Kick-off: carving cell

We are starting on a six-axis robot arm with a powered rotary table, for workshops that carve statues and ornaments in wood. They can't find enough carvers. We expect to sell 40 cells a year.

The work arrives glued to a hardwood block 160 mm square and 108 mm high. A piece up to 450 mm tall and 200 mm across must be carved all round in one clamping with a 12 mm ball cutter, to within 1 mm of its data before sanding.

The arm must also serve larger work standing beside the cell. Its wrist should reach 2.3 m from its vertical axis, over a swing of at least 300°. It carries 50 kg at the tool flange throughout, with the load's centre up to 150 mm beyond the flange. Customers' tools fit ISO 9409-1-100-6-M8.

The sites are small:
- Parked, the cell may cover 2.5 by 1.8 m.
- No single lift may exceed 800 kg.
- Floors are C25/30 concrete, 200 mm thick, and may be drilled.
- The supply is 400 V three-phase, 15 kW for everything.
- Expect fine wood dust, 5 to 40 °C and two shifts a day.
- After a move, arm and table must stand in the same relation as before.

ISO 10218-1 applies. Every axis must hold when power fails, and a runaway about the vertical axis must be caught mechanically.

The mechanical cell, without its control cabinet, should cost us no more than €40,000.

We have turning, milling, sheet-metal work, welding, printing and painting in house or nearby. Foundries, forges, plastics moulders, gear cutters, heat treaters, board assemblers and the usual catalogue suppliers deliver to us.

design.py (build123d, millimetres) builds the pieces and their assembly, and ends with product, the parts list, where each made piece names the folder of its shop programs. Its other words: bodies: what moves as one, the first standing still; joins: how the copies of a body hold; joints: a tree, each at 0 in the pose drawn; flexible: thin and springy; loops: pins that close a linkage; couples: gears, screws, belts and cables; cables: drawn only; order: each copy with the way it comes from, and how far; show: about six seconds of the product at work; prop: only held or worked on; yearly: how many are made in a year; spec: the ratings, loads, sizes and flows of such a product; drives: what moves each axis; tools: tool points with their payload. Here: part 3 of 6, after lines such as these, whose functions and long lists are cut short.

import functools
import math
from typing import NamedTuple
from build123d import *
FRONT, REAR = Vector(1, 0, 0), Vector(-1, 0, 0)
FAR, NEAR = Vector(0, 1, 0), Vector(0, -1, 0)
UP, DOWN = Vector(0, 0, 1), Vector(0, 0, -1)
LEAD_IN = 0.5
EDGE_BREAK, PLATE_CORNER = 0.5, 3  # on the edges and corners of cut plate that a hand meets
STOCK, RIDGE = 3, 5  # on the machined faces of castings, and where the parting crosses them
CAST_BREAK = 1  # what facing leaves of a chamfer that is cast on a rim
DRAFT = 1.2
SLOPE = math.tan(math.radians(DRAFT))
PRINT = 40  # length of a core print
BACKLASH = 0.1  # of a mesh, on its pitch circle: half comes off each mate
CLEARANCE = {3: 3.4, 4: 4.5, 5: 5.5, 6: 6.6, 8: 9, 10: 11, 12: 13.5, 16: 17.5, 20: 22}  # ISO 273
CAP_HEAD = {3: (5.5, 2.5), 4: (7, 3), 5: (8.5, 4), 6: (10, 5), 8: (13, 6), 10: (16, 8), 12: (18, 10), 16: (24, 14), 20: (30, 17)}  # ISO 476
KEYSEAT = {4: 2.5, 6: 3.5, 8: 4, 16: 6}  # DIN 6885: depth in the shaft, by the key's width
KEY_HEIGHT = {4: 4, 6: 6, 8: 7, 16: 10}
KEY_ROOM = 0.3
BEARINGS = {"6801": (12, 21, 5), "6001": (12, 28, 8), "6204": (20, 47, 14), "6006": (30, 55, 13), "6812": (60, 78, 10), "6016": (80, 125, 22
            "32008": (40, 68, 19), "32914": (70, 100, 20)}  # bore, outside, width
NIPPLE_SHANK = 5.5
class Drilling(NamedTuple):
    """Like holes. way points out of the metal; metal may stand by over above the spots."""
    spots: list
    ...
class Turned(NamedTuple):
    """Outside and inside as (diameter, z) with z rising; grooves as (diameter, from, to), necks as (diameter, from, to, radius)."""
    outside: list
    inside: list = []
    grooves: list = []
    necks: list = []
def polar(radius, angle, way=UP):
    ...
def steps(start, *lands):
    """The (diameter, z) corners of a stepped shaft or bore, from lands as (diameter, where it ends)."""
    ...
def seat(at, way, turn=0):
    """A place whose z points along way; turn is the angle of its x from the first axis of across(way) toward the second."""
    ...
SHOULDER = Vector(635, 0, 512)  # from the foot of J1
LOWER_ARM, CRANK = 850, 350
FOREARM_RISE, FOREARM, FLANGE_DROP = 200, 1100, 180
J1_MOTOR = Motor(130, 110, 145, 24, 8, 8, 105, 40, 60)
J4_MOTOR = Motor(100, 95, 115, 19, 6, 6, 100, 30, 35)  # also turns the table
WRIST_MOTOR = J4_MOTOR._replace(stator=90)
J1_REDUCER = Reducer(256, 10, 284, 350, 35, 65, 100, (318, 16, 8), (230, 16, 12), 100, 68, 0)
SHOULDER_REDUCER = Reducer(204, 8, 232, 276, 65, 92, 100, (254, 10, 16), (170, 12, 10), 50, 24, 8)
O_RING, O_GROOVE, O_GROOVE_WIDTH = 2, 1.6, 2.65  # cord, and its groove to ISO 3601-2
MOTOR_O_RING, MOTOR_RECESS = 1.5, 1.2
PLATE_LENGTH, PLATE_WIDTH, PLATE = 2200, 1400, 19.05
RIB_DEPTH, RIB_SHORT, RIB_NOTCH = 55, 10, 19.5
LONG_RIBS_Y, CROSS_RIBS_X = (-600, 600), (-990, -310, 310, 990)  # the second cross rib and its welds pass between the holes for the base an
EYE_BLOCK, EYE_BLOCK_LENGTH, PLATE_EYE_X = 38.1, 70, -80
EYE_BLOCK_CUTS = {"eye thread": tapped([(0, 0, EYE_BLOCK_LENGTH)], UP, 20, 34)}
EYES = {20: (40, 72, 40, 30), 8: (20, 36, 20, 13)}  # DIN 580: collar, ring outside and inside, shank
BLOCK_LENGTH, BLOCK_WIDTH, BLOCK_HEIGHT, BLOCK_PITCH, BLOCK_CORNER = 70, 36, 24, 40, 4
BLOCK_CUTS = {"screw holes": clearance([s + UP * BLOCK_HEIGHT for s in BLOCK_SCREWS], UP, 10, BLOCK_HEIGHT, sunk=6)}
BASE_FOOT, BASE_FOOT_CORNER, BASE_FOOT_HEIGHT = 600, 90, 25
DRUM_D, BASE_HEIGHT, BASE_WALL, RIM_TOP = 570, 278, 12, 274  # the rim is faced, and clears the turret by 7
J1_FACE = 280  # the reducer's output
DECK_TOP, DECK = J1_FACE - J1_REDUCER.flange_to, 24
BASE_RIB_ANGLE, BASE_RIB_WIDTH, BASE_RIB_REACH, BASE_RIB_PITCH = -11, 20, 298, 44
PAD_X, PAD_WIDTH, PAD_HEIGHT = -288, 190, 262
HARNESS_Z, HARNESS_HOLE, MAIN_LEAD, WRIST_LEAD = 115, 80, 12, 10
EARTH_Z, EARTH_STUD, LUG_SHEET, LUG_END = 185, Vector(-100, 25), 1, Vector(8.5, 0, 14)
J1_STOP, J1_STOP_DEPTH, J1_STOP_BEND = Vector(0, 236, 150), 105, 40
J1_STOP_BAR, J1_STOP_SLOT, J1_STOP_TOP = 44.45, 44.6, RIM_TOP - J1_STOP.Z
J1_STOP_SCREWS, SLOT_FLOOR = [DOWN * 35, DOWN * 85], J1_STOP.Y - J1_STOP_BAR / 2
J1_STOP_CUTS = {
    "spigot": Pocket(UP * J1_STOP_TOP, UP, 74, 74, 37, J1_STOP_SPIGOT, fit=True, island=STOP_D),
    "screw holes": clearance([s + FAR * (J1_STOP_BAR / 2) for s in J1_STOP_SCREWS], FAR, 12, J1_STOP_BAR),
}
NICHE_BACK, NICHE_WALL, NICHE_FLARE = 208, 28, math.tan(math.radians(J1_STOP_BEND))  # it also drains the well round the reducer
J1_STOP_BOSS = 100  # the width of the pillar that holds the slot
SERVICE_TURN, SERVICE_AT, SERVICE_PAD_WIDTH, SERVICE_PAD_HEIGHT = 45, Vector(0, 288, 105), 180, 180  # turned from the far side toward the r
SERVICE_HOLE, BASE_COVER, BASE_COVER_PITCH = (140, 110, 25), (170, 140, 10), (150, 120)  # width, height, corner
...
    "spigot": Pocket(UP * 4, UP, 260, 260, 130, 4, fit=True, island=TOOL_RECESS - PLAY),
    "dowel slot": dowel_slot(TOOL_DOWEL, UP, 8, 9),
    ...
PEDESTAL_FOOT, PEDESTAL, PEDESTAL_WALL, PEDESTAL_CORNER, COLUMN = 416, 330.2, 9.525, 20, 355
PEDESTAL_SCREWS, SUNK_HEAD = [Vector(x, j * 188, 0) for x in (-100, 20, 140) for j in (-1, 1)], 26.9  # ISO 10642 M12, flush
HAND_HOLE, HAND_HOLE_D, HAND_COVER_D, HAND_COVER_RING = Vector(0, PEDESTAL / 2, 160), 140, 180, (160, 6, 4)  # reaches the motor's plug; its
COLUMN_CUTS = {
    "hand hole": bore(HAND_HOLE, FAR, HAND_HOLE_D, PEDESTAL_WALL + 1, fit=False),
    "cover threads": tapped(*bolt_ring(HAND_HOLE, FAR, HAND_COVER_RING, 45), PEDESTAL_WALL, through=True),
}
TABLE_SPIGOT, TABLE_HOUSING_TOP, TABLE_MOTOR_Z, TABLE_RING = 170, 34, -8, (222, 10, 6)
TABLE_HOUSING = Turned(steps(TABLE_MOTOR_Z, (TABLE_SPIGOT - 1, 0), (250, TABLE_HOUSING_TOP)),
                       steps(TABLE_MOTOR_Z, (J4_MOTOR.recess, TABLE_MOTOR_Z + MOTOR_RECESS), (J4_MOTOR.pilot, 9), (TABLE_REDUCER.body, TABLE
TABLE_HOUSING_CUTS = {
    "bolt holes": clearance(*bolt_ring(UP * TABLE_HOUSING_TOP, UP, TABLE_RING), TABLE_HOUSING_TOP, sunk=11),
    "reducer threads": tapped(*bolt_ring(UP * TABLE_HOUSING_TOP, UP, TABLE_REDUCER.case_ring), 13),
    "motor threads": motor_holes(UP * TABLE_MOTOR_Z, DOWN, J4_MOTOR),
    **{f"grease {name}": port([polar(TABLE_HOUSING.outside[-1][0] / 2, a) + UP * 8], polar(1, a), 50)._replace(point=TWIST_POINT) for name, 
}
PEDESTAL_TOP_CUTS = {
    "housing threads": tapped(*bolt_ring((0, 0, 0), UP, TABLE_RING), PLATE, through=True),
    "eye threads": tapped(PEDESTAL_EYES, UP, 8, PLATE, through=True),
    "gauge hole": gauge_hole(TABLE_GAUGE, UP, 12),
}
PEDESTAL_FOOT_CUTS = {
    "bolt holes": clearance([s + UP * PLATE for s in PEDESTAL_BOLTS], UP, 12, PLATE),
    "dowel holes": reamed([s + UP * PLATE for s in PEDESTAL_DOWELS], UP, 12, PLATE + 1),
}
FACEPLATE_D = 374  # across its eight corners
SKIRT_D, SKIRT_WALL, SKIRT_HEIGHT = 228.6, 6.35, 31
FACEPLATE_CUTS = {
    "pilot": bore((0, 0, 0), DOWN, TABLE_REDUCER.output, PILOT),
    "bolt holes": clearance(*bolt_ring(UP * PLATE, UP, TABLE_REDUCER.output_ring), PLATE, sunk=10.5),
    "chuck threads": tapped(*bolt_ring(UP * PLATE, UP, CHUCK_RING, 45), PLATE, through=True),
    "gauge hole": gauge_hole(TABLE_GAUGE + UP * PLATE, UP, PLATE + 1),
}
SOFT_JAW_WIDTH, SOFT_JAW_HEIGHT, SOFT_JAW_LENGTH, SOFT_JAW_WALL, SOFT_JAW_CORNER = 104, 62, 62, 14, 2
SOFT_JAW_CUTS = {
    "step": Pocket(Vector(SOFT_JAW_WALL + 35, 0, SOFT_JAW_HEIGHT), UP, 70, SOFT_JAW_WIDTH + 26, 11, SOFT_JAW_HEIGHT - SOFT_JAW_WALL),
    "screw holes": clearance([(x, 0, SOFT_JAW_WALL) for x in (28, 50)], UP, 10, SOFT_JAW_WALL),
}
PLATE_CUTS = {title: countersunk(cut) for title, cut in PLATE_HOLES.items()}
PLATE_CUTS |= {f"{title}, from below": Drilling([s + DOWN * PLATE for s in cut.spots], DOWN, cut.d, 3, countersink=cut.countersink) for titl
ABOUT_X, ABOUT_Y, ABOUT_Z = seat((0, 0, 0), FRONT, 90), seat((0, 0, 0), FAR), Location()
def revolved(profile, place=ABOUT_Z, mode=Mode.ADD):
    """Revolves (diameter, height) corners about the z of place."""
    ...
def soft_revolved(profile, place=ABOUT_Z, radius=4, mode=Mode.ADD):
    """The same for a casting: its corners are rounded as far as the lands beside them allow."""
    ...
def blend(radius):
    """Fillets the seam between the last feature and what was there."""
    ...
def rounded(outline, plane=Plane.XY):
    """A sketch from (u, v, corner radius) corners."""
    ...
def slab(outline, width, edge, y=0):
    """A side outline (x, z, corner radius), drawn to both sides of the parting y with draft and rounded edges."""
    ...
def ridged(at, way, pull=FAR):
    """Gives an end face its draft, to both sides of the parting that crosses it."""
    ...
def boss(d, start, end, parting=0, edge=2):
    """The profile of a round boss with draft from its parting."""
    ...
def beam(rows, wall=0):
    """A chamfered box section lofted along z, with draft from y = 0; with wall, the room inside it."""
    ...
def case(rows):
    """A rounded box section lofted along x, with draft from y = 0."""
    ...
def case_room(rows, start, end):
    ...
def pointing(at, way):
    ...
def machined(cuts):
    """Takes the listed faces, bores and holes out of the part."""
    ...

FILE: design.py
def chamfered(shape):
    """Outside and inside of a turned piece, with a lead-in at every square edge."""
    (d0, z0), (d1, z1) = shape.outside[0], shape.outside[-1]
    contours = []
    for points, side in ((shape.outside, 1), (shape.inside, -1)):
        result = []
        if points:
            first = (d0 if side < 0 and points[0][1] == z0 else 0, points[0][1])
            last = (d1 if side < 0 and points[-1][1] == z1 else 0, points[-1][1])
            path = [Vector(d / 2, z) for d, z in (first, *points, last)]
            for before, corner, after in zip(path, path[1:], path[2:]):
                a, b = corner - before, after - corner
                size = min(LEAD_IN, round(0.3 * min(a.length, b.length), 1))
                square = abs(a.dot(b)) < 1e-6 and a.cross(b).Z * side > 0
                result += [corner - a.normalized() * size, corner + b.normalized() * size] if square else [corner]
        contours.append([(round(2 * p.X, 3), round(p.Y, 3)) for p in result])
    return contours


def turned(shape, place=ABOUT_Z):
    outside, inside = chamfered(shape)
    revolved([(0, outside[0][1]), *outside, (0, outside[-1][1])], place)
    if inside:
        revolved([(0, inside[0][1]), *inside, (0, inside[-1][1])], place, Mode.SUBTRACT)
    for d, start, end in shape.grooves:
        revolved([(d, start), (d + 8, start), (d + 8, end), (d, end)], place, Mode.SUBTRACT)
    for d, start, end, radius in shape.necks:
        outer = d / 2 + radius + 0.5
        revolve(rounded([(d / 2, start, radius), (outer, start, 0), (outer, end, 0), (d / 2, end, radius)], Plane(place * Plane.XZ.location)), Axis(place), mode=Mode.SUBTRACT)


def half_tooth(module, teeth, radius):
    """Half the angle of a 20 degree involute tooth at that radius, in degrees."""
    pitch, pressure = module * teeth / 2, math.radians(20)
    roll = math.acos(min(pitch * math.cos(pressure) / radius, 1))
    return math.degrees((math.pi * module - BACKLASH) / (4 * pitch) + math.tan(pressure) - pressure - math.tan(roll) + roll)


def hobbed(gear):
    """Cuts the gaps of a spur gear that has a tooth on +x."""
    root, top = gear.radius - 1.25 * gear.module, gear.tip / 2 + 0.2
    low = max(root, gear.radius * math.cos(math.radians(20)))
    gap = 180 / gear.teeth
    left, right = ([polar(r, gap + way * (gap - half_tooth(gear.module, gear.teeth, r))) for r in (root, low, (low + top) / 2, top)] for way in (1, -1))
    with BuildSketch() as one:
        with BuildLine():
            for flank in (left, right):
                ThreePointArc(*flank[1:])
                if low > root:
                    Line(*flank[:2])
            Line(left[0], right[0])
            Line(left[-1], right[-1])
        make_face()
    with BuildSketch(Plane.XY.offset(gear.start)) as gaps:
        with PolarLocations(0, gear.teeth):
            add(one.sketch)
    extrude(gaps.sketch, gear.end - gear.start, dir=UP, mode=Mode.SUBTRACT)


def spline_outline(spline):
    """The section of the broach, with a tooth on its first axis."""
    low, high = spline.hub_bore / 2 - 0.2, spline.tip / 2 + 0.2
    radii = [low + (high - low) * k / 3 for k in range(4)]
    points = [polar(r, 360 * k / spline.teeth + way * half_tooth(spline.module, spline.teeth, r)) for k in range(spline.teeth) for way in (-1, 1) for r in radii[::-way]]
    return [(p.X, p.Y) for p in points]


def splined(spline, start, end):
    """Broaches a hub that lies along y."""
    with BuildSketch(Plane(seat(FAR * start, FAR, 90))) as section:
        Polygon(*spline_outline(spline), align=None)
    extrude(section.sketch, end - start, dir=FAR, mode=Mode.SUBTRACT)


def keyway_top(d, key):
    return d / 2 - KEYSEAT[key] + KEY_HEIGHT[key] + KEY_ROOM


def keyway(d, key, start, end):
    """A DIN 6885 keyway on the +x side of a bore."""
    with Locations((0, 0, start)):
        Box(keyway_top(d, key), key, end - start, align=(Align.MIN, Align.CENTER, Align.MIN), mode=Mode.SUBTRACT)


def hexagon(flats, start, end, mode=Mode.ADD):
    with BuildSketch(Plane.XY.offset(start)) as sketch:
        RegularPolygon(flats / 2, 6, major_radius=False)
    extrude(sketch.sketch, end - start, mode=mode)


STANDING = (Align.CENTER, Align.CENTER, Align.MIN)
HANGING = (Align.CENTER, Align.CENTER, Align.MAX)


# ---------------------------------------------------------------- castings: the skin as cast, its core, and the machined piece
def casting(skin, core, cuts):
    with BuildPart() as part:
        add(skin)
        add(core, mode=Mode.SUBTRACT)
        machined(cuts)
    return part.part


def stop_niche():
    """Its flanks rise from the edges of the stop pin's slot, which is cast with its stock."""
    apex, top = J1_STOP.Z - J1_STOP_SLOT / 2 / NICHE_FLARE, BASE_HEIGHT + 20
    half = (top - apex) * NICHE_FLARE
    with BuildPart() as part:
        extrude(rounded([(0, apex, 16), (half, top, 8), (-half, top, 8)], Plane.XZ), -BASE_FOOT / 2)
        split(bisect_by=Plane((0, NICHE_BACK, J1_STOP.Z), z_dir=FAR + UP * SLOPE))
        fillet(part.faces().sort_by(Axis.Y)[0].edges(), 4)
        with BuildSketch(Plane.XY.offset(J1_STOP.Z)):
            with Locations((0, SLOT_FLOOR + STOCK)):
                RectangleRounded(J1_STOP_SLOT - 2 * STOCK, J1_STOP_BOSS, 5, align=(Align.CENTER, Align.MIN))
        extrude(amount=-J1_STOP_DEPTH - STOCK, taper=DRAFT)
        fillet(part.faces().sort_by(Axis.Z)[0].edges(), 2)
        with BuildSketch(Plane.XY.offset(J1_STOP.Z + 10)):  # chamfers the slot's mouth
            with Locations((0, DRUM_D / 2 + 5)):
                RegularPolygon(J1_STOP_SLOT / 2 + 11, 4)
        extrude(amount=-J1_STOP_DEPTH - 10, taper=DRAFT)
    return part.part


def stop_boss():
    """A pillar inside the drum, which flares round the niche into the deck."""
    half, flare = J1_STOP_BOSS / 2, (DECK_TOP - J1_STOP.Z) * NICHE_FLARE
    side = [(half, BASE_FOOT_HEIGHT / 2, 12), (half, J1_STOP.Z, 20), (half + flare, DECK_TOP, 12)]
    with BuildPart() as part:
        extrude(rounded([(i * x, z, r) for i in (1, -1) for x, z, r in side[::i]], Plane.XZ.offset(NICHE_WALL - NICHE_BACK)), -J1_STOP_BOSS)
        fillet(part.faces().sort_by(Axis.Y)[0].edges(), 8)
    return part.part


def service_pad():
    with BuildPart() as part:
        with BuildSketch():
            with Locations((0, SERVICE_AT.Y - 32)):
                RectangleRounded(SERVICE_PAD_WIDTH, 80, 12)
        extrude(amount=SERVICE_PAD_HEIGHT, taper=DRAFT)
        chamfer(part.faces().sort_by(Axis.Z)[-1].edges(), RIDGE + CAST_BREAK)
    return part.part


def base_skin():
    top = DRUM_D - 2 * SLOPE * BASE_HEIGHT
    with BuildPart() as part:
        with BuildSketch(Plane.XY.offset(-STOCK)):
            RectangleRounded(BASE_FOOT, BASE_FOOT, BASE_FOOT_CORNER)
        extrude(amount=BASE_FOOT_HEIGHT + STOCK, taper=2 * DRAFT)
        fillet(part.faces().sort_by(Axis.Z)[-1].edges(), 5)
        revolved([(0, 0), (DRUM_D, 0), (top, BASE_HEIGHT), (0, BASE_HEIGHT)])
        blend(6)
        with BuildSketch(Plane.XY.rotated((0, 0, BASE_RIB_ANGLE))):
            with Locations((BASE_RIB_REACH - 30, 0)), GridLocations(0, BASE_RIB_PITCH, 1, 2):
                RectangleRounded(60, BASE_RIB_WIDTH + 8, 10)
        extrude(amount=BASE_HEIGHT - 2, taper=DRAFT)
        blend(2)
        with BuildSketch():
            with Locations((PAD_X + 32, 0)):
                RectangleRounded(80, PAD_WIDTH, 12)
        extrude(amount=PAD_HEIGHT, taper=DRAFT)
        blend(4)
        add(TO_SERVICE * service_pad())
        blend(4)
        under = DECK_TOP - DECK
        well = top - 2 * BASE_WALL
        soft_revolved([(0, under - 10), (J1_REDUCER.body - 8, under - 10), (J1_REDUCER.body - 6, DECK_TOP + STOCK), (J1_REDUCER.flange + 4, DECK_TOP + STOCK), (J1_REDUCER.flange + 24, DECK_TOP - 8),
                  (well - 24, DECK_TOP - 8), (well - 4, DECK_TOP + 2), (well, BASE_HEIGHT + 10), (0, BASE_HEIGHT + 10)], mode=Mode.SUBTRACT)
        add(stop_niche(), mode=Mode.SUBTRACT)
    return part.part


def base_core():
    inside, under = DRUM_D - 2 * BASE_WALL, DECK_TOP - DECK
    with BuildPart() as part:
        soft_revolved([(0, -PRINT), (inside - 4, -PRINT), (inside, -STOCK), (inside - 10, under - 12), (inside - 34, under), (0, under)])
        add(stop_boss(), mode=Mode.SUBTRACT)
        blend(3)
    return part.part


def make_base():
    with BuildPart() as part:
        add(casting(base_skin(), base_core(), BASE_CUTS))
        with Locations(TO_SERVICE):
            machined(SERVICE_CUTS)
    return part.part


def connector_box_skin():
    with BuildPart() as part:
        with BuildSketch(Plane.XY.offset(BOX_DEPTH + STOCK)):
            RectangleRounded(BOX_WIDTH, BOX_HEIGHT, BOX_CORNER)
        extrude(amount=-BOX_DEPTH - 2 * STOCK, taper=DRAFT)
    return part.part


def connector_box_core():
    """It leaves a post in each corner for the panel's screws."""
    x, y = BOX_WIDTH / 2 - BOX_WALL, BOX_HEIGHT / 2 - BOX_WALL
    post = [(x, y - 16, 7), (x - 16, y - 16, 7), (x - 16, y, 7)]
    rim = rounded([(i * u, j * v, r) for i, j in ((1, 1), (-1, 1), (-1, -1), (1, -1)) for u, v, r in post[::i * j]], Plane.XY.offset(BOX_DEPTH + STOCK))
    with BuildPart() as part:
        extrude(rim, BOX_WALL - BOX_DEPTH - STOCK, taper=DRAFT)
        fillet(part.faces().sort_by(Axis.Z)[0].edges(), 3)
        extrude(rim, PRINT)
    return part.part


def make_connector_box():
    return casting(connector_box_skin(), connector_box_core(), BOX_CUTS)


def turret_box(wall=0):
    rear, front = TURRET_BOX_CORNERS
    x0, x1, half, top = TURRET_BOX_FROM + wall, TURRET_BOX_TO - wall, TURRET_BOX_WIDTH / 2 - wall, TURRET_BOX_TOP - wall
    low = 299 + wall / 4
    with BuildPart() as part:
        extrude(rounded([(x0, -half, rear - wall), (x1, -half, front - wall), (x1, half, front - wall), (x0, half, rear - wall)], Plane.XY.offset(low)), top - low)
        roof = [(0, low, 0), (300, low + 300 * SLOPE, 0), (300, top - 300 * SLOPE, 0), (0, top, 0), (-300, top - 300 * SLOPE, 0), (-300, low + 300 * SLOPE, 0)]
        extrude(rounded(roof, Plane.YZ), 400, both=True, mode=Mode.INTERSECT)
        fillet([e for e in part.edges() if e.bounding_box().min.Z > top - 20 and e.bounding_box().size.Y + abs(e.center().Y) > 1], 10)
    return part.part

def stop_lug():
    with BuildPart() as part:
        extrude(rounded(STOP_LUG, Plane.YZ), STOP_LUG_WIDTH / 2, both=True)
        fillet(part.faces().filter_by(Axis.X).edges(), 3)
    return part.part


def turret_skin():
    with BuildPart() as part:
        for profile in (TURRET_DISC, TURRET_HUB):
            revolved(profile)
            ridged(UP * profile[0][1], DOWN)
        add(turret_box())
        add(slab(TURRET_STEP, TURRET_STEP_WIDTH, 8))
        add(slab(TURRET_FRAME, TURRET_FRAME_WIDTH, 10))
        revolved(boss(CHEEK_D + 6, -CHEEK_FACE - STOCK, CHEEK_FACE + STOCK), Pos(SHOULDER) * ABOUT_Y)
        blend(8)
        add(slab(REAR_LUG, REAR_LUG_WIDTH, 7))
        blend(5)
        add(slab(FRONT_LUG, FRONT_LUG_WIDTH, 9))
        blend(8)
        add(slab(FRONT_RIB, FRONT_RIB_WIDTH, 10))
        blend(6)
        revolved(boss(STOP_BOSS_D + 8, -STOP_BOSS_REACH, STOP_BOSS_REACH, edge=4), Pos(STOP_BOSS) * ABOUT_Y)
        add(stop_lug())
        blend(6)
        add(slab(DOG, DOG_WIDTH, 2))
        blend(4)
        extrude(rounded([(x, z, r + 4) for x, z, r in ZERO_LUG], Plane.XZ), -ZERO_LUG_WIDTH, taper=DRAFT)
    return part.part


def turret_floor():
    """Hub, motor pad and ribs: what the pockets leave of a thick floor."""
    with BuildPart() as pockets:
        with BuildSketch(Plane.XY.offset(POCKET_FLOOR)) as plan:
            Rectangle(*FRONT_POCKET, align=(Align.MIN, Align.CENTER))
            with Locations(Rot(0, 0, 90)):
                Circle(POCKET_D / 2)
                Circle(TURRET_HUB_D / 2, mode=Mode.SUBTRACT)
            with Locations((J1_MOTOR_AT.X, J1_MOTOR_AT.Y)):
                Rectangle(MOTOR_PAD, MOTOR_PAD, mode=Mode.SUBTRACT)
            for angle, width in TURRET_RIBS:
                Rectangle(POCKET_D, width, rotation=angle, align=(Align.MIN, Align.CENTER), mode=Mode.SUBTRACT)
            fillet(plan.vertices(), POCKET_CORNER)
        extrude(amount=TURRET_BOX_TOP - POCKET_FLOOR)
        fillet(pockets.edges().group_by(Axis.Z)[0], POCKET_FILLET)
    with BuildPart() as part:
        with Locations((0, 0, J1_FACE)):
            Cylinder(FRONT_POCKET[0] - POCKET_CORNER, TURRET_RIB_TOP - J1_FACE, align=STANDING)
        add(pockets.part, mode=Mode.SUBTRACT)
    return part.part


def turret_core():
    reach, step = CHEEK_FACE + PRINT, CHEEK_SEAT + STOCK
    bore_d, room_d = SHOULDER_REDUCER.body - 2 * STOCK, SHOULDER_REDUCER.flange - 4
    with BuildPart() as part:
        add(turret_box(TURRET_WALL))
        soft_revolved(TURRET_DISC_ROOM)
        add(slab(TURRET_STEP_ROOM, TURRET_STEP_WIDTH - 2 * TURRET_WALL, 4))
        add(slab(TURRET_ROOM, TURRET_FRAME_WIDTH - 2 * TURRET_WALL, 6))
        add(turret_floor(), mode=Mode.SUBTRACT)
        add(slab(TURRET_MOUTH, TURRET_MOUTH_WIDTH, 6))
        revolved([(0, CHEEK_INSIDE - 5), (REAR_STOP_BOSS_D, CHEEK_INSIDE - 5), (REAR_STOP_BOSS_D + 4, CHEEK_FACE), (0, CHEEK_FACE)], Pos(REAR_STOP) * ABOUT_Y, Mode.SUBTRACT)
        add(slab(TURRET_GAP, 2 * CHEEK_INSIDE, 0))
        revolved([(0, -reach), (room_d - 3, -reach), (room_d, -step), (bore_d, -step), (bore_d, step), (room_d, step), (room_d - 3, reach), (0, reach)], Pos(SHOULDER) * ABOUT_Y)
        revolved([(0, 226), (GEAR_ROOM_D, 230), (GEAR_ROOM_D, GEAR_ROOM_TOP - 3), (GEAR_ROOM_D - 6, GEAR_ROOM_TOP), (SLEEVE_D - 2 * STOCK, GEAR_ROOM_TOP), (SLEEVE_D - 2 * STOCK, 360), (0, 360)])
        soft_revolved([(0, STOCK - PINION_ROOM), *steps(STOCK - PINION_ROOM, (PINION_ROOM_D - 2 * STOCK, 20)), (0, 20)], Pos(J1_MOTOR_AT))
    return part.part


def make_turret():
    return casting(turret_skin(), turret_core(), TURRET_CUTS)


def lower_arm_skin():
    with BuildPart() as part:
        add(beam(ARM_ROWS))
        soft_revolved(ARM_HUB, ABOUT_Y)
        revolved(boss(FORK_EYE_D + 4, -FORK_OUTSIDE - STOCK, FORK_OUTSIDE + STOCK), Pos(0, 0, LOWER_ARM) * ABOUT_Y)
        blend(3)
        add(slab(ARM_BUFFER_PAD, 120, 3))
    return part.part


def lower_arm_core():
    with BuildPart() as part:
        add(slab(FORK_GAP, 2 * FORK_INSIDE, 6))
        add(slab(FORK_ANVIL, FORK_ANVIL_WIDTH, 3), mode=Mode.SUBTRACT)
        add(beam(ARM_ROWS[:-2] + ARM_ROOM_END, ARM_WALL))
        soft_revolved(ARM_HUB_ROOM, ABOUT_Y)
        for place in ARM_WINDOWS:
            revolved([(0, -30), (ARM_WINDOW_D, -30), (ARM_WINDOW_D, 28), (0, 30)], place)
        revolved(boss(ELBOW_SEAL[1] - 4, -FORK_OUTSIDE - PRINT, FORK_OUTSIDE + PRINT), Pos(0, 0, LOWER_ARM) * ABOUT_Y)
    return part.part


def make_lower_arm():
    return casting(lower_arm_skin(), lower_arm_core(), ARM_CUTS)


def eye_core(centre, parting=0):
    with BuildPart() as part:
        revolved(boss(EYE_LAND - 2 * STOCK, -PRINT - 10, PRINT + 10, parting), Pos(centre) * ABOUT_Y)
    return part.part


def crank_skin():
    pad = [CRANK_BUFFER_WAY * radius + polar(aside, CRANK_BUFFER_ANGLE + 90, FAR) for radius, aside in ((90, -28), (CRANK_BUFFER_RADIUS, -23), (CRANK_BUFFER_RADIUS, 23), (90, 28))]
    with BuildPart() as part:
        add(slab([(p.X, p.Z, 4) for p in pad], 64, 2, CRANK_PARTING))
        split(bisect_by=Plane.XZ.offset(ARM_HUB_NEAR + 7))
        add(slab(CRANK_OUTLINE, CRANK_WEB - 2, 4, CRANK_PARTING))
        soft_revolved(CRANK_HUB, ABOUT_Y)
        revolved(boss(EYE_D, -EYE_WIDTH / 2 - STOCK, EYE_WIDTH / 2 + STOCK, CRANK_PARTING - LINK_Y), Pos(-CRANK, LINK_Y, 0) * ABOUT_Y)
        blend(5)
        revolved(boss(CRANK_ANVIL_D, CRANK_PARTING - 6, CRANK_ANVIL_END, CRANK_PARTING), Pos(CRANK_ANVIL) * ABOUT_Y)
        blend(5)
    return part.part


def crank_core():
    with BuildPart() as part:
        add(eye_core((-CRANK, LINK_Y, 0), CRANK_PARTING - LINK_Y))
        revolved(boss(CRANK_STUB_BORE, -ARM_HUB_FAR - PRINT, 0, CRANK_PARTING), ABOUT_Y)
    return part.part


def make_crank():
    return casting(crank_skin(), crank_core(), CRANK_CUTS)


def link_skin():
    with BuildPart() as part:
        add(beam(LINK_ROWS))
        revolved(boss(LINK_BOSS_D, -LINK_FORK_WIDTH / 2 - STOCK, LINK_FORK_WIDTH / 2 + STOCK, edge=STOCK + CAST_BREAK), ABOUT_Y)
        blend(3)
        revolved(boss(EYE_D, -EYE_WIDTH / 2 - STOCK, EYE_WIDTH / 2 + STOCK, edge=STOCK + CAST_BREAK), Pos(0, 0, LOWER_ARM) * ABOUT_Y)
    return part.part


def link_core():
    with BuildPart() as part:
        add(slab([(-80, -80, 10), (80, -80, 10), (80, LINK_SLOT_TOP, 10), (-80, LINK_SLOT_TOP, 10)], LINK_SLOT, 12))
        add(eye_core((0, 0, LOWER_ARM)))
    return part.part


def make_link():
    return casting(link_skin(), link_core(), LINK_CUTS)


def lever_skin():
    with BuildPart() as part:
        add(slab(LEVER_OUTLINE, LEVER_WEB, 6, LEVER_PARTING))
        add(slab(LEVER_CREST, LEVER_CREST_WIDTH, 4, LEVER_PARTING))
        revolved(boss(FORK_EYE_D, -LEVER_OUTSIDE - STOCK, STOCK - FORK_OUTSIDE - SHIM, LEVER_PARTING, STOCK + CAST_BREAK), ABOUT_Y)
        blend(3)
        revolved(boss(LEVER_PIN_BOSS_D, -LEVER_OUTSIDE - STOCK, STOCK - FORK_OUTSIDE, LEVER_PARTING, STOCK + CAST_BREAK), Pos(-CRANK, 0, 0) * ABOUT_Y)
        blend(3)
        revolved(LEVER_PIN_RIM, Pos(LEVER_PIN_AT) * ABOUT_Y, Mode.SUBTRACT)
        revolved(boss(LEVER_BOSS_D, -LEVER_OUTSIDE, LEVER_PARTING + 6, LEVER_PARTING), Pos(LEVER_BOSS) * ABOUT_Y)
        blend(2)
        extrude(rounded([(-75, 2, 10), (-75, 92, 10), (-272, 96, 20), (-295, 55, 10), (-290, 2, 10)], Plane.XZ.offset(-LEVER_PARTING - LEVER_WEB / 2)), LEVER_WEB / 2 - 1, taper=15, mode=Mode.SUBTRACT)
    return part.part


def make_lever():
    with BuildPart() as part:
        add(lever_skin())
        machined(LEVER_CUTS)
        splined(LEVER_SPLINE, -LEVER_OUTSIDE, -FORK_OUTSIDE)
    return part.part


def elbow_lug():
    with BuildPart() as part:
        extrude(rounded(LUG_GUSSETS, Plane.YZ.offset(HOUSING_REAR)), LUG_GUSSET)
        ridged(FRONT * HOUSING_REAR, REAR)
        ridged(FRONT * (HOUSING_REAR + LUG_GUSSET), FRONT)
        slopes = [part.faces().sort_by(Axis.Y)[end] for end in (0, -1)]
        fillet([edge for slope in slopes for edge in slope.edges().sort_by(SortBy.LENGTH)[-2:]], 4)
        add(slab(LUG_OUTLINE, LUG_WIDTH, 8))
        blend(6)
    return part.part


def elbow_housing_skin():
    x, half, z0, z1, corner = GEAR_BOX_ROWS[0]
    rim = (x - HOUSING_RIM, half - HOUSING_RIM, z0 + HOUSING_RIM, z1 - HOUSING_RIM, corner - HOUSING_RIM)
    with BuildPart() as part:
        add(case([rim, *GEAR_BOX_ROWS]))
        add(case(TOP_BOX_ROWS))
        revolved(BARREL, Pos(0, 0, FOREARM_RISE) * ABOUT_X)
        ridged(FRONT * BARREL[-1][1], FRONT)
        add(elbow_lug())
        revolved(boss(LUG_EYE_D, -LUG_FACE - STOCK, LUG_FACE + STOCK, edge=STOCK + CAST_BREAK), ABOUT_Y)
        blend(4)
        revolved(boss(SIDE_BOSS_D + 6, -SIDE_BOSS_REACH, SIDE_BOSS_REACH), Pos(SIDE_BOSS) * ABOUT_Y)
        blend(4)
    return part.part


def elbow_housing_core():
    with BuildPart() as part:
        add(case_room([(x, half, z0, min(z1, 286), corner) for x, half, z0, z1, corner in GEAR_BOX_ROWS], HOUSING_REAR + MOTOR_WALL, 290))
        add(case_room(TOP_BOX_ROWS, HOUSING_STEP + MOTOR_WALL, GEAR_PLUG_AT.X - 12))
        soft_revolved(BARREL_ROOM, Pos(0, 0, FOREARM_RISE) * ABOUT_X)
        add(slab(LUG_ROOM, LUG_WIDTH - 24, 6))
        revolved(BEARING_WEB, Pos(0, 0, FOREARM_RISE) * ABOUT_X, Mode.SUBTRACT)
        add(slab(AXLE_RIB, AXLE_RIB_WIDTH, 3), mode=Mode.SUBTRACT)
        revolved([(0, -23), (22, -23), (40, -6), (0, -6)], pointing(LUG_BUFFER, LUG_BUFFER_WAY), Mode.SUBTRACT)  # keeps the buffer's thread blind
        add(slab(MOTOR_BED, J4_MOTOR.square + 10, 2))
        add(slab(AXLE_CHANNEL, AXLE_CHANNEL_WIDTH, 2))
        revolved([(0, -20), (80, -20), (80, 20), (0, 20)], Pos(J4_MOTOR_AT) * ABOUT_X)
        revolved(boss(ELBOW_NECK - 2 * STOCK, -LUG_FACE - PRINT, LUG_FACE + PRINT), ABOUT_Y)
    return part.part


def make_elbow_housing():
    with BuildPart() as part:
        add(casting(elbow_housing_skin(), elbow_housing_core(), HOUSING_CUTS))
        splined(LUG_SPLINE, -LUG_FACE, LUG_FACE)
    return part.part


def forearm_skin():
    with BuildPart() as part:
        revolved(FOREARM_SKIN, ABOUT_X)
        ridged(FRONT * FOREARM_SKIN[0][1], REAR)
        ridged(FRONT * FOREARM_SKIN[-1][1], FRONT)
        for pad in FOREARM_PADS:
            add(slab(pad, FOREARM_PAD_WIDTH, 2))
            blend(3)
        for x in CLIPS_X:
            revolved([(0, 50), (28, 50), (22, CLIP_Y), (0, CLIP_Y)], Pos(x, 0, 0) * ABOUT_Y)
            blend(3)
    return part.part


def forearm_core():
    with BuildPart() as part:
        revolved([(0, J4_FACE - 62), (FOREARM_THROAT, J4_FACE - 60), (FOREARM_THROAT, J4_FACE + 26), (FOREARM_BORE, J4_FACE + 50),
                  (FOREARM_BORE, 800), (134, 836), (134, 872), (FOREARM_BORE, 884), (FOREARM_BORE, FOREARM_END + 60), (0, FOREARM_END + 62)], ABOUT_X)
        for room in FOREARM_PAD_ROOMS:
            add(slab(room, FOREARM_PAD_WIDTH - 2 * FOREARM_WALL, 2))
            blend(2)
    return part.part


def make_forearm():
    return casting(forearm_skin(), forearm_core(), FOREARM_CUTS)


def wrist_drum():
    with BuildPart() as part:
        revolved(WRIST_DRUM, ABOUT_Y)
        ridged(NEAR * (DRUM_FACE + RIDGE), NEAR, UP)
        ridged(NEAR * DRUM_INSIDE, FAR, UP)
    return part.part


def wrist_body_skin():
    inside, outside, reach = BELT_CHEEK_INSIDE - 1, BELT_CHEEK_FACE + STOCK + 1, BELT_CHEEK_HEIGHT / 2 + 6
    with BuildPart() as part:
        with BuildSketch(Plane.XZ.offset(-inside)):
            with Locations((CROSS_X / 2, 0)):
                SlotCenterToCenter(-CROSS_X, BELT_CHEEK_HEIGHT)
        extrude(amount=inside - outside)
        lean = SLOPE * reach
        drafted = [(inside, 0, 0), (inside + lean, -reach, 0), (outside - lean, -reach, 0), (outside, 0, 0), (outside - lean, reach, 0), (inside + lean, reach, 0)]
        extrude(rounded(drafted, Plane.YZ), 200, both=True, mode=Mode.INTERSECT)
        revolved(CROSS_BARREL, Pos(CROSS_X, 0, 0) * ABOUT_Y)
        blend(4)
        revolved(WRIST_NECK, ABOUT_X)
        ridged(FRONT * (WRIST_X - RIDGE), REAR, UP)
        add(wrist_drum())
        blend(5)
        revolved([(0, -20), (28, -20), (22, 0), (0, 0)], Pos(WRIST_INLET))
    return part.part


def wrist_body_core():
    with BuildPart() as part:
        revolved(CROSS_ROOM, Pos(CROSS_X, 0, 0) * ABOUT_Y)
        revolved([(0, WRIST_X - PRINT - 2), (NECK_ROOM_D, WRIST_X - PRINT), (NECK_ROOM_D, CROSS_X - 25), (NECK_ROOM_D - 6, CROSS_X), (0, CROSS_X)], ABOUT_X)
        soft_revolved(DRUM_ROOM, ABOUT_Y, 3)
    return part.part


def make_wrist_body():
    return casting(wrist_body_skin(), wrist_body_core(), WRIST_CUTS)


def tilting_housing_skin():
    with BuildPart() as part:
        add(slab(TILT_WEB, 2 * TILT_FAR - 2, 6))
        split(bisect_by=Plane.XZ.offset(J5_FACE + PILOT + STOCK), keep=Keep.BOTTOM)
        revolved(boss(TILT_HUB_D, -J5_FACE - PILOT - STOCK, TILT_FAR + STOCK), ABOUT_Y)
        revolved(TILT_BELL, seat((0, 0, 0), DOWN))
        ridged(DOWN * (J6_SEAT + RIDGE), DOWN)
    return part.part


def tilting_housing_core():
    with BuildPart() as part:
        soft_revolved(TILT_ROOM, seat((0, 0, 0), DOWN), 3)
    return part.part


def make_tilting_housing():
    return casting(tilting_housing_skin(), tilting_housing_core(), TILT_CUTS)


# ---------------------------------------------------------------- plate, sheet and sawn pieces
def break_edges(*sides):
    """Chamfers the outline of a plate on the faces that look these ways."""
    outlines = [faces().sort_by(Axis((0, 0, 0), side))[-1].outer_wire() for side in sides]
    chamfer([edge for outline in outlines for edge in outline.edges()], EDGE_BREAK)


def make_floor_plate():
    with BuildPart() as part:
        with BuildSketch():
            RectangleRounded(PLATE_LENGTH, PLATE_WIDTH, PLATE_CORNER)
        extrude(amount=-PLATE)
        break_edges(UP, DOWN)
        machined(PLATE_CUTS)
    return part.part


def rib(length, notches):
    """The ribs cross in half laps."""
    with BuildPart() as part:
        with BuildSketch():
            RectangleRounded(length - 2 * RIB_SHORT, RIB_DEPTH, PLATE_CORNER)
        extrude(amount=PLATE / 2, both=True)
        break_edges(UP, DOWN)
        with BuildSketch():
            with Locations(*[(x, 0) for x in notches]):
                Rectangle(RIB_NOTCH, RIB_DEPTH, align=(Align.CENTER, Align.MIN))
        extrude(amount=PLATE / 2, both=True, mode=Mode.SUBTRACT)
    return part.part


def make_long_rib():
    return rib(PLATE_LENGTH, CROSS_RIBS_X)


def make_cross_rib():
    return rib(PLATE_WIDTH, LONG_RIBS_Y)


def make_eye_block():
    with BuildPart() as part:
        Box(EYE_BLOCK, EYE_BLOCK, EYE_BLOCK_LENGTH, align=STANDING)
        machined(EYE_BLOCK_CUTS)
    return part.part


def make_j1_stop_pin():
    with BuildPart() as part:
        with BuildSketch(Plane.XY.offset(-J1_STOP_DEPTH)):
            Rectangle(J1_STOP_BAR, J1_STOP_BAR)
        extrude(amount=J1_STOP_DEPTH + J1_STOP_TOP)
        machined(J1_STOP_CUTS)
    return part.part


def make_base_cover():
    with BuildPart() as part:
        with BuildSketch():
            RectangleRounded(*BASE_COVER)
            with GridLocations(*BASE_COVER_PITCH, 2, 2):
                Circle(CLEARANCE[6] / 2, mode=Mode.SUBTRACT)
        extrude(amount=PANEL)
    return part.part


def make_locating_block():
    with BuildPart() as part:
        with BuildSketch():
            RectangleRounded(BLOCK_WIDTH, BLOCK_LENGTH, BLOCK_CORNER)
        extrude(amount=BLOCK_HEIGHT)
        machined(BLOCK_CUTS)
    return part.part

def make_connector_panel():
    with BuildPart() as part:
        with BuildSketch():
            RectangleRounded(BOX_WIDTH, BOX_HEIGHT, BOX_CORNER)
            for spots, d in (([*PANEL_SCREWS, EARTH_STUD], CLEARANCE[6]), (SOCKETS, SOCKET_HOLE), ([SIGNAL_SOCKET_AT], SIGNAL_HOLE), ([BOARD_AT], HATCH_HOLE)):
                with Locations(*spots):
                    Circle(d / 2, mode=Mode.SUBTRACT)
        extrude(amount=PANEL)
        break_edges(UP, DOWN)
        machined(PANEL_CUTS)
    return part.part


def round_cover(d, screws, spots, hole):
    with BuildPart() as part:
        with BuildSketch():
            Circle(d / 2)
            with PolarLocations(screws[0] / 2, screws[2], 45):
                Circle(CLEARANCE[screws[1]] / 2, mode=Mode.SUBTRACT)
            with Locations(*spots):
                Circle(hole / 2, mode=Mode.SUBTRACT)
        extrude(amount=PANEL)
    return part.part


def make_cell_hatch():
    return round_cover(HATCH_D, HATCH_RING, BOARD_SCREWS, STANDOFF_D)


def make_hand_hole_cover():
    return round_cover(HAND_COVER_D, HAND_COVER_RING, [(0, 0)], SOCKET_HOLE)


def make_clamp_ring():
    return round_cover(CLAMP_D, CLAMP_RING, [(0, 0)], CLAMP_BORE)


def harness_bracket_foot():
    with BuildSketch() as foot:
        with Locations((0, -STAY_HEEL)):
            Rectangle(STAY_WIDTH, STAY_HEEL + STAY_WIDTH / 2, align=(Align.CENTER, Align.MIN))
        fillet(foot.vertices().group_by(Axis.Y)[-1], PLATE_CORNER)
        Circle(STAY_HOLE / 2, mode=Mode.SUBTRACT)
        with PolarLocations(SLEEVE_RING[0] / 2, SLEEVE_RING[2], 45):
            Circle(CLEARANCE[SLEEVE_RING[1]] / 2, mode=Mode.SUBTRACT)
    return foot.sketch


def harness_bracket_leg(plane):
    tip = (INSERT_LENGTH - BAND_WIDTH) / 2
    shoulder = STAY_LENGTH - tip - BAND_WIDTH
    side = [(STAY_WIDTH / 2, 0, 0), (STAY_WIDTH / 2, STAY_ROOT, PLATE_CORNER), (LEG_WIDTH / 2, STAY_NECK, STAY_ROOT), (LEG_WIDTH / 2, shoulder, 1),
            (TONGUE_WIDTH / 2, shoulder, 0), (TONGUE_WIDTH / 2, STAY_LENGTH, tip)]
    return rounded([(i * x, z, r) for i in (1, -1) for x, z, r in side[::i]], plane)


def make_harness_bracket():
    with BuildPart() as part:
        extrude(harness_bracket_foot(), STAY_SHEET)
        revolve(part.faces().sort_by(Axis.Y)[0], Axis((0, -STAY_HEEL, STAY_SHEET + STAY_BEND), REAR), 90 + STAY_LEAN)
        extrude(harness_bracket_leg(Plane(STAY_LEG * Plane.XZ.location)), STAY_SHEET)
    return part.part


def make_backup_board():
    with BuildPart() as part:
        with BuildSketch():
            Rectangle(BOARD_LENGTH, BOARD_WIDTH)
            with Locations(*BOARD_SCREWS):
                Circle(BOARD_HOLE / 2, mode=Mode.SUBTRACT)
            with Locations(CELL_HOLDER), Locations(*CELL_PEGS):
                Circle(CELL_PEG_D / 2, mode=Mode.SUBTRACT)
        extrude(amount=BOARD)
    return part.part


def make_pedestal_foot():
    with BuildPart() as part:
        with BuildSketch():
            RectangleRounded(PEDESTAL_FOOT, PEDESTAL_FOOT, 8)
            Circle(TABLE_SPIGOT / 2, mode=Mode.SUBTRACT)  # drain
        extrude(amount=PLATE)
        break_edges(UP, DOWN)
        machined(PEDESTAL_FOOT_CUTS)
        with Locations(*[s + UP * PLATE for s in PEDESTAL_SCREWS]):
            CounterSinkHole(CLEARANCE[12] / 2, SUNK_HEAD / 2, counter_sink_angle=90)
    return part.part


def make_pedestal_column():
    with BuildPart() as part:
        with BuildSketch():
            RectangleRounded(PEDESTAL, PEDESTAL, PEDESTAL_CORNER)
            RectangleRounded(PEDESTAL - 2 * PEDESTAL_WALL, PEDESTAL - 2 * PEDESTAL_WALL, PEDESTAL_CORNER - PEDESTAL_WALL, mode=Mode.SUBTRACT)
        extrude(amount=COLUMN)
        machined(COLUMN_CUTS)
    return part.part


def make_pedestal_top():
    with BuildPart() as part:
        with BuildSketch():
            RectangleRounded(PEDESTAL, PEDESTAL, PEDESTAL_CORNER)
            Circle(TABLE_SPIGOT / 2, mode=Mode.SUBTRACT)
        extrude(amount=-PLATE)
        break_edges(UP)
        machined(PEDESTAL_TOP_CUTS)
    return part.part


def make_faceplate():
    with BuildPart() as part:
        with BuildSketch() as outline:
            RegularPolygon(FACEPLATE_D / 2, 8)
            fillet(outline.vertices(), PLATE_CORNER)
        extrude(amount=PLATE)
        break_edges(UP, DOWN)
        machined(FACEPLATE_CUTS)
    return part.part


def make_dust_skirt():
    return washer(SKIRT_D - 2 * SKIRT_WALL, SKIRT_D, SKIRT_HEIGHT)


# ---------------------------------------------------------------- milled pieces
def make_belt_cover():
    with BuildPart() as part:
        with BuildSketch():
            with Locations((CROSS_X / 2, 0)):
                SlotCenterToCenter(-CROSS_X, BELT_CHEEK_HEIGHT)
        extrude(amount=BELT_COVER_HEIGHT)
        chamfer(part.faces().sort_by(Axis.Z)[-1].edges(), BELT_COVER_EDGE)
        machined(BELT_COVER_CUTS)
    return part.part


def make_spindle_bracket():
    with BuildPart() as part:
        with BuildSketch(Plane.XY.offset(-BRACKET_HEIGHT)):
            with Locations((BRACKET_X, 0)):
                RectangleRounded(BRACKET_LENGTH, BRACKET_WIDTH, BRACKET_CORNER)
        extrude(amount=BRACKET_HEIGHT + BRACKET_CUTS["spigot"].depth)
        machined(BRACKET_CUTS)
    return part.part


def make_soft_jaw():
    with BuildPart() as part:
        with BuildSketch():
            RectangleRounded(SOFT_JAW_LENGTH, SOFT_JAW_WIDTH, SOFT_JAW_CORNER, align=(Align.MIN, Align.CENTER))
        extrude(amount=SOFT_JAW_HEIGHT)
        machined(SOFT_JAW_CUTS)
    return part.part


# ---------------------------------------------------------------- turned pieces and gears
def lathe_piece(shape, cuts=None):
    with BuildPart() as part:
        turned(shape)
        machined(cuts or {})
    return part.part


def spur_gear(shape, teeth, key=0, cuts=None):
    with BuildPart() as part:
        turned(shape)
        machined(cuts or {})
        if key:
            keyway(min(shape.inside)[0], key, shape.inside[0][1], shape.inside[-1][1])
        hobbed(teeth)
    return part.part


def make_j1_pinion():
    return spur_gear(J1_PINION, J1_PINION_TEETH, J1_MOTOR.key)


def make_j1_centre_gear():
    return spur_gear(J1_GEAR, J1_GEAR_TEETH, cuts=J1_GEAR_CUTS)


def make_j4_pinion():
    return spur_gear(J4_PINION, J4_PINION_TEETH, J4_MOTOR.key)


def make_j5_pinion():
    return spur_gear(J5_PINION, J5_PINION_TEETH, WRIST_MOTOR.key)


def make_j6_pinion():
    return spur_gear(J6_PINION, J6_PINION_TEETH, WRIST_MOTOR.key)


def make_j4_idler():
    return spur_gear(J4_IDLER, J4_IDLER_TEETH)


def make_j5_gear():
    return spur_gear(J5_GEAR, WRIST_GEAR_TEETH, TUBE_SHAFT_CUTS["gear keyseat"].length)


def make_j6_gear():
    return spur_gear(J6_GEAR, WRIST_GEAR_TEETH, CENTRE_SHAFT_CUTS["gear keyseat"].length)


def make_cluster_pinion():
    return spur_gear(CLUSTER, CLUSTER_TEETH, cuts=CLUSTER_CUTS)


def make_cup_gear():
    return spur_gear(CUP_GEAR, CUP_TEETH, J5_INPUT_CUTS["gear keyseat"].length)


def make_cable_sleeve():
    return lathe_piece(SLEEVE, SLEEVE_CUTS)


def make_j2_stop_bar():
    return lathe_piece(J2_STOP_BAR)


def make_j2_stop_pin():
    return lathe_piece(J2_STOP_PIN)


def make_shoulder_cover():
    return lathe_piece(SHOULDER_COVER, SHOULDER_COVER_CUTS)


def make_link_pin():
    return lathe_piece(PIN, PIN_CUTS)


def make_pin_cap():
    return lathe_piece(PIN_CAP)


def make_pin_spacer():
    return lathe_piece(PIN_SPACER)


def make_fork_bush():
    return lathe_piece(FORK_BUSH)


def make_elbow_shaft():
    with BuildPart() as part:
        turned(ELBOW_SHAFT)
        machined(ELBOW_SHAFT_CUTS)
        hobbed(LEVER_SPLINE)
        hobbed(SHAFT_SPLINE)
    return part.part


def make_elbow_cap():
    return lathe_piece(ELBOW_CAP, ELBOW_CAP_CUTS)


def make_elbow_sleeve():
    return lathe_piece(ELBOW_SLEEVE)


def make_j4_shaft():
    return spur_gear(J4_SHAFT, J4_GEAR_TEETH, cuts=J4_SHAFT_CUTS)


def make_tube_shaft():
    return lathe_piece(TUBE_SHAFT, TUBE_SHAFT_CUTS | STEADY_SEATS)


def make_idler_axle():
    return lathe_piece(IDLER_AXLE, IDLER_AXLE_CUTS)


def make_centre_shaft():
    return lathe_piece(CENTRE_SHAFT, CENTRE_SHAFT_CUTS)


def make_tail_cap():
    return lathe_piece(TAIL_CAP, TAIL_CAP_CUTS)


def make_wrist_adapter():
    return lathe_piece(ADAPTER, ADAPTER_CUTS)


def make_wrist_cover():
    return lathe_piece(WRIST_COVER, WRIST_COVER_CUTS)


def make_stub_axle():
    return lathe_piece(STUB, STUB_CUTS)


def make_j5_input_shaft():
    return lathe_piece(J5_INPUT, J5_INPUT_CUTS)


def make_j6_input_shaft():
    return lathe_piece(J6_INPUT, J6_INPUT_CUTS)


def make_cross_shaft():
    return lathe_piece(CROSS_SHAFT, CROSS_SHAFT_CUTS)


def make_cartridge():
    return lathe_piece(CARTRIDGE, CARTRIDGE_CUTS)


def make_trunnion():
    return lathe_piece(TRUNNION, TRUNNION_CUTS)


def make_tool_flange():
    return lathe_piece(TOOL_FLANGE, TOOL_FLANGE_CUTS)


def make_table_housing():
    return lathe_piece(TABLE_HOUSING, TABLE_HOUSING_CUTS)


# ---------------------------------------------------------------- standard parts
@functools.cache
def cap_screw(thread, length):
    """ISO 4762."""
    (head, socket), tip, edge = CAP_HEAD[thread], min(0.12 * thread, 0.6), thread / 10
    with BuildPart() as part:
        revolved([(0, -length), (thread - 2 * tip, -length), (thread, tip - length), (thread, 0), (head, 0), (head, thread - edge), (head - 1.8 * edge, thread), (0, thread)])
        hexagon(socket, 0.45 * thread, thread, Mode.SUBTRACT)
    return part.part


@functools.cache
def countersunk_screw(thread, length):
    """ISO 10642."""
    with BuildPart() as part:
        revolved([(0, -length), (thread - 2, -length), (thread, 1 - length), (thread, (thread - SUNK_HEAD) / 2), (SUNK_HEAD, 0), (0, 0)])
        hexagon(8, -4.5, 0, Mode.SUBTRACT)
    return part.part


@functools.cache
def screw_plug(thread, length):
    """DIN 906, or a set screw to ISO 4026."""
    with BuildPart() as part:
        turned(Turned(steps(-length, (thread, 0))))
        hexagon(thread / 2, -min(length, thread) / 2, 0, Mode.SUBTRACT)
    return part.part


@functools.cache
def nut(thread, flats, height):
    with BuildPart() as part:
        hexagon(flats, 0, height)
        edge = min(height / 4, 0.062 * flats)
        revolved([(thread, 0), (flats - 0.1, 0), (1.16 * flats, edge), (1.16 * flats, height - edge), (flats - 0.1, height), (thread, height)], mode=Mode.INTERSECT)
    return part.part


@functools.cache
def washer(inside, outside, height):
    with BuildPart() as part:
        revolved([(inside, 0), (outside, 0), (outside, height), (inside, height)])
    return part.part


@functools.cache
def dowel(d, length):
    """ISO 2338."""
    with BuildPart() as part:
        Cylinder(d / 2, length, align=STANDING)
        chamfer(part.edges().filter_by(GeomType.CIRCLE), d / 10)
    return part.part


@functools.cache
def parallel_key(width, length):
    """DIN 6885 A, lying along z on x = 0."""
    with BuildPart() as part:
        with BuildSketch(Plane.YZ):
            SlotOverall(length, width, rotation=90)
        extrude(amount=KEY_HEIGHT[width])
    return part.part


def square_key(width, length):
    """DIN 6885 B, standing on z = 0 against x = 0."""
    with BuildPart() as part:
        Box(KEY_HEIGHT[width], width, length, align=(Align.MIN, Align.CENTER, Align.MIN))
    return part.part


def grease_nipple():
    """DIN 71412 A."""
    with BuildPart() as part:
        revolved([(0, -NIPPLE_SHANK), (5, -NIPPLE_SHANK), (6, 0.5 - NIPPLE_SHANK), (6, 3), (4.5, 5), (6.5, 7), (6.5, 8), (4, 10), (0, 10)])
        hexagon(7, 0, 3)
    return part.part


def breather():
    """Its baffle and sprung ball are left off."""
    with BuildPart() as part:
        hexagon(BREATHER_FLATS, 0, 6)
        turned(BREATHER)
        with Locations(seat(UP * 7, FRONT)):
            Hole(0.8)
    return part.part


def cable_clip():
    with BuildPart() as part:
        with BuildSketch(Plane.YZ):
            with Locations((-8, 0)):
                Rectangle(CLIP_REACH + 8, CLIP, align=Align.MIN)
            with Locations((CLIP_REACH, WRIST_LEAD / 2 + CLIP + 0.5)):
                Circle(WRIST_LEAD / 2 + CLIP + 0.2)
                Circle(WRIST_LEAD / 2 + 0.2, mode=Mode.SUBTRACT)
        extrude(amount=7, both=True)
        Hole(CLEARANCE[6] / 2)
    return part.part


def hose_clip():
    """DIN 3017, drawn tight round the insert and the tongue; its worm's thread is left off."""
    corner = Vector(TONGUE_WIDTH / 2, -CLAMPED_RADIUS - STAY_SHEET)
    tangent = polar(CLAMPED_RADIUS, math.degrees(math.atan2(corner.Y, corner.X) + math.acos(CLAMPED_RADIUS / corner.length)))
    worm = FAR * (CLAMPED_RADIUS + WORM_HOUSING[1] / 2)
    with BuildSketch() as inside:
        Circle(CLAMPED_RADIUS)
        Polygon(*[(i * p.X, p.Y) for i in (1, -1) for p in (corner, tangent)[::i]], align=None)
    with BuildPart() as part:
        with BuildSketch():
            add(inside.sketch)
            offset(amount=BAND)
        extrude(amount=BAND_WIDTH / 2, both=True)
        with Locations(worm + NEAR * BAND):
            Box(*WORM_HOUSING)
        with BuildSketch(Plane(seat(worm, REAR))):
            RegularPolygon(WORM_HEAD[0] / 2, 6, major_radius=False)
        extrude(amount=WORM_HOUSING[0] / 2 + WORM_HEAD[1])
        extrude(inside.sketch, BAND_WIDTH, both=True, mode=Mode.SUBTRACT)
    return part.part


def earth_lug():
    with BuildPart() as part:
        with BuildSketch():
            Circle(6)
            Rectangle(LUG_END.X, 4, align=(Align.MIN, Align.CENTER))
            Circle(3.2, mode=Mode.SUBTRACT)
        extrude(amount=LUG_SHEET)
        with Locations((LUG_END.X, 0, 0)):
            Cylinder(2.8, LUG_END.Z, align=STANDING)
    return part.part


def circlip(shaft):
    with BuildPart() as part:
        add(washer(*CIRCLIPS[shaft]))
        Box(shaft, 3, 4, align=(Align.MAX, Align.CENTER, Align.CENTER), mode=Mode.SUBTRACT)
    return part.part


@functools.cache
def o_ring(sealed_bore, cord=O_RING):
    with BuildPart() as part:
        Torus(sealed_bore / 2 - cord * O_GROOVE / O_RING + cord / 2, cord / 2)
    return part.part


@functools.cache
def motor_o_ring(motor):
    with BuildPart() as part:
        with Locations((0, 0, MOTOR_RECESS / 2)):
            Torus((motor.pilot + MOTOR_O_RING) / 2, MOTOR_O_RING / 2)
    return part.part


@functools.cache
def sealing_ring(name, shim):
    """A sheet ring that is clamped beside the inner ring of a bearing; its rim runs on the outer ring."""
    inside, land, rim = shim[0], shim[1] + 1, BEARINGS[name][1] - 3
    with BuildPart() as part:
        revolved([(inside, 0), (land, 0), (land + 3, -1), (rim - 0.6, -1), (rim - 0.6, 0), (rim, 0), (rim, -1 - SEAL_SHEET), (land + 2.6, -1 - SEAL_SHEET), (land - 0.4, -SEAL_SHEET), (inside, -SEAL_SHEET)])
    return part.part


def split_grommet(shape, leads):
    """It grips each lead; its slit is left off."""
    with BuildPart() as part:
        turned(shape)
        for x, y, d in leads:
            with Locations((x, y)):
                Hole(d / 2)
    return part.part


@functools.cache
def lip_seal(shaft, outside, width):
    wall = width / 4
    with BuildPart() as part:
        revolved([(shaft + 1.5 * wall, 0), (outside, 0), (outside, width), (outside - 2 * wall, width), (outside - 2 * wall, wall), (shaft + 3 * wall, wall),
                  (shaft + 2 * wall, width - wall / 2), (shaft - 0.4, width - wall)])
    return part.part

@functools.cache
def bearing_ring(name, outer):
    """The inner ring carries the row of balls or tapered rollers as one plain band, which runs in the outer ring's track."""
    d, outside, width = BEARINGS[name]
    land, row, gap = d + 0.3 * (outside - d), d + 0.7 * (outside - d), 0.05 * outer
    edge = outside if outer else d
    face = row if outer else land
    track = [(face - 0.4 * outer, 0), (land + 2 * gap, width / 4 - gap), (row + 2 * gap, width / 4 - gap), (row + 2 * gap, 3 * width / 4 + gap), (land + 2 * gap, 3 * width / 4 + gap), (face - 0.4 * outer, width)]
    with BuildPart() as part:
        revolved([(edge, 0), *track, (edge, width)])
    return part.part


@functools.cache
def eye_bolt(thread):
    collar, outside, inside, shank = EYES[thread]
    with BuildPart() as part:
        revolved([(0, -shank), (thread, -shank), (thread, 0), (collar, 0), (collar, thread / 4), (collar / 3, 0.7 * thread), (0, 0.7 * thread)])
        with Locations(Pos(0, 0, outside / 2 + 1) * Rot(90, 0, 0)):
            Torus((outside + inside) / 4, (outside - inside) / 4)
    return part.part


def set_screw_thread(back, hub, d):
    return {"set screw": Drilling([Vector(-hub / 2, 0, back - 5)], REAR, 3.3, (hub - d) / 2 + 2, SET_SCREW[0], (hub - d) / 2 + 1)}


@functools.cache
def mitre_gear(module, teeth, toe, back, hub, d, key):
    """A stock mitre gear with its apex at the origin, its back toward +z and a tooth on +x."""
    radius, lean = module * teeth / 2, math.sqrt(0.5)
    tip, root, heights = module * lean, 1.25 * module * lean, [k * module for k in (-1.25, -0.5, 0.25, 1)]
    flank = [((radius + h * lean) / (radius - h * lean), half_tooth(module, teeth / lean, radius / lean + h) / lean) for h in heights]
    outline = [polar(spread, 360 * k / teeth + way * angle) for k in range(teeth) for way in (-1, 1) for spread, angle in flank[::-way]]
    small = toe / (radius - tip)
    with BuildPart() as part:
        for z in (toe - 1, radius + 2 * module):
            with BuildSketch(Plane.XY.offset(z)):
                Polygon(*[(p.X * z, p.Y * z) for p in outline], align=None)
        loft(ruled=True)
        dish, heel = (radius + 1.5 * root) * small, radius + 1.5 * root
        revolved([(0, dish), (2 * (2 * radius * small - dish), dish), (2 * (2 * radius * small - toe + 0.5), toe - 0.5), (2 * (radius + 2 * tip), radius - 2 * tip), (2 * (2 * radius - heel), heel), (0, heel)], mode=Mode.INTERSECT)
        revolved([(0, heel), (hub, heel), (hub, back - 1), (d + 5, back), (0, back)])
        Cylinder(d / 2, 2 * back, mode=Mode.SUBTRACT)
        keyway(d, key, 0, back)
        machined(set_screw_thread(back, hub, d))
    return part.part


def belt_grooves(d, teeth, start, end):
    with BuildSketch(Plane.XY.offset(start)) as grooves:
        with PolarLocations(d / 2 - 0.5, teeth, 180 / teeth):
            Circle(1.6)
    extrude(grooves.sketch, end - start, mode=Mode.SUBTRACT)


def idler_roller():
    with BuildPart() as part:
        turned(IDLER_ROLLER)
        belt_grooves(IDLER_D, IDLER_TEETH, IDLER_ROLLER.outside[2][1], IDLER_ROLLER.outside[3][1])
    return part.part


@functools.cache
def pulley():
    with BuildPart() as part:
        add(washer(12, PULLEY_D, PULLEY_WIDTH))
        belt_grooves(PULLEY_D, PULLEY_TEETH, 0, PULLEY_WIDTH)
        keyway(12, 4, 0, PULLEY_WIDTH)
        machined(set_screw_thread(*PULLEY_THREAD))
    return part.part
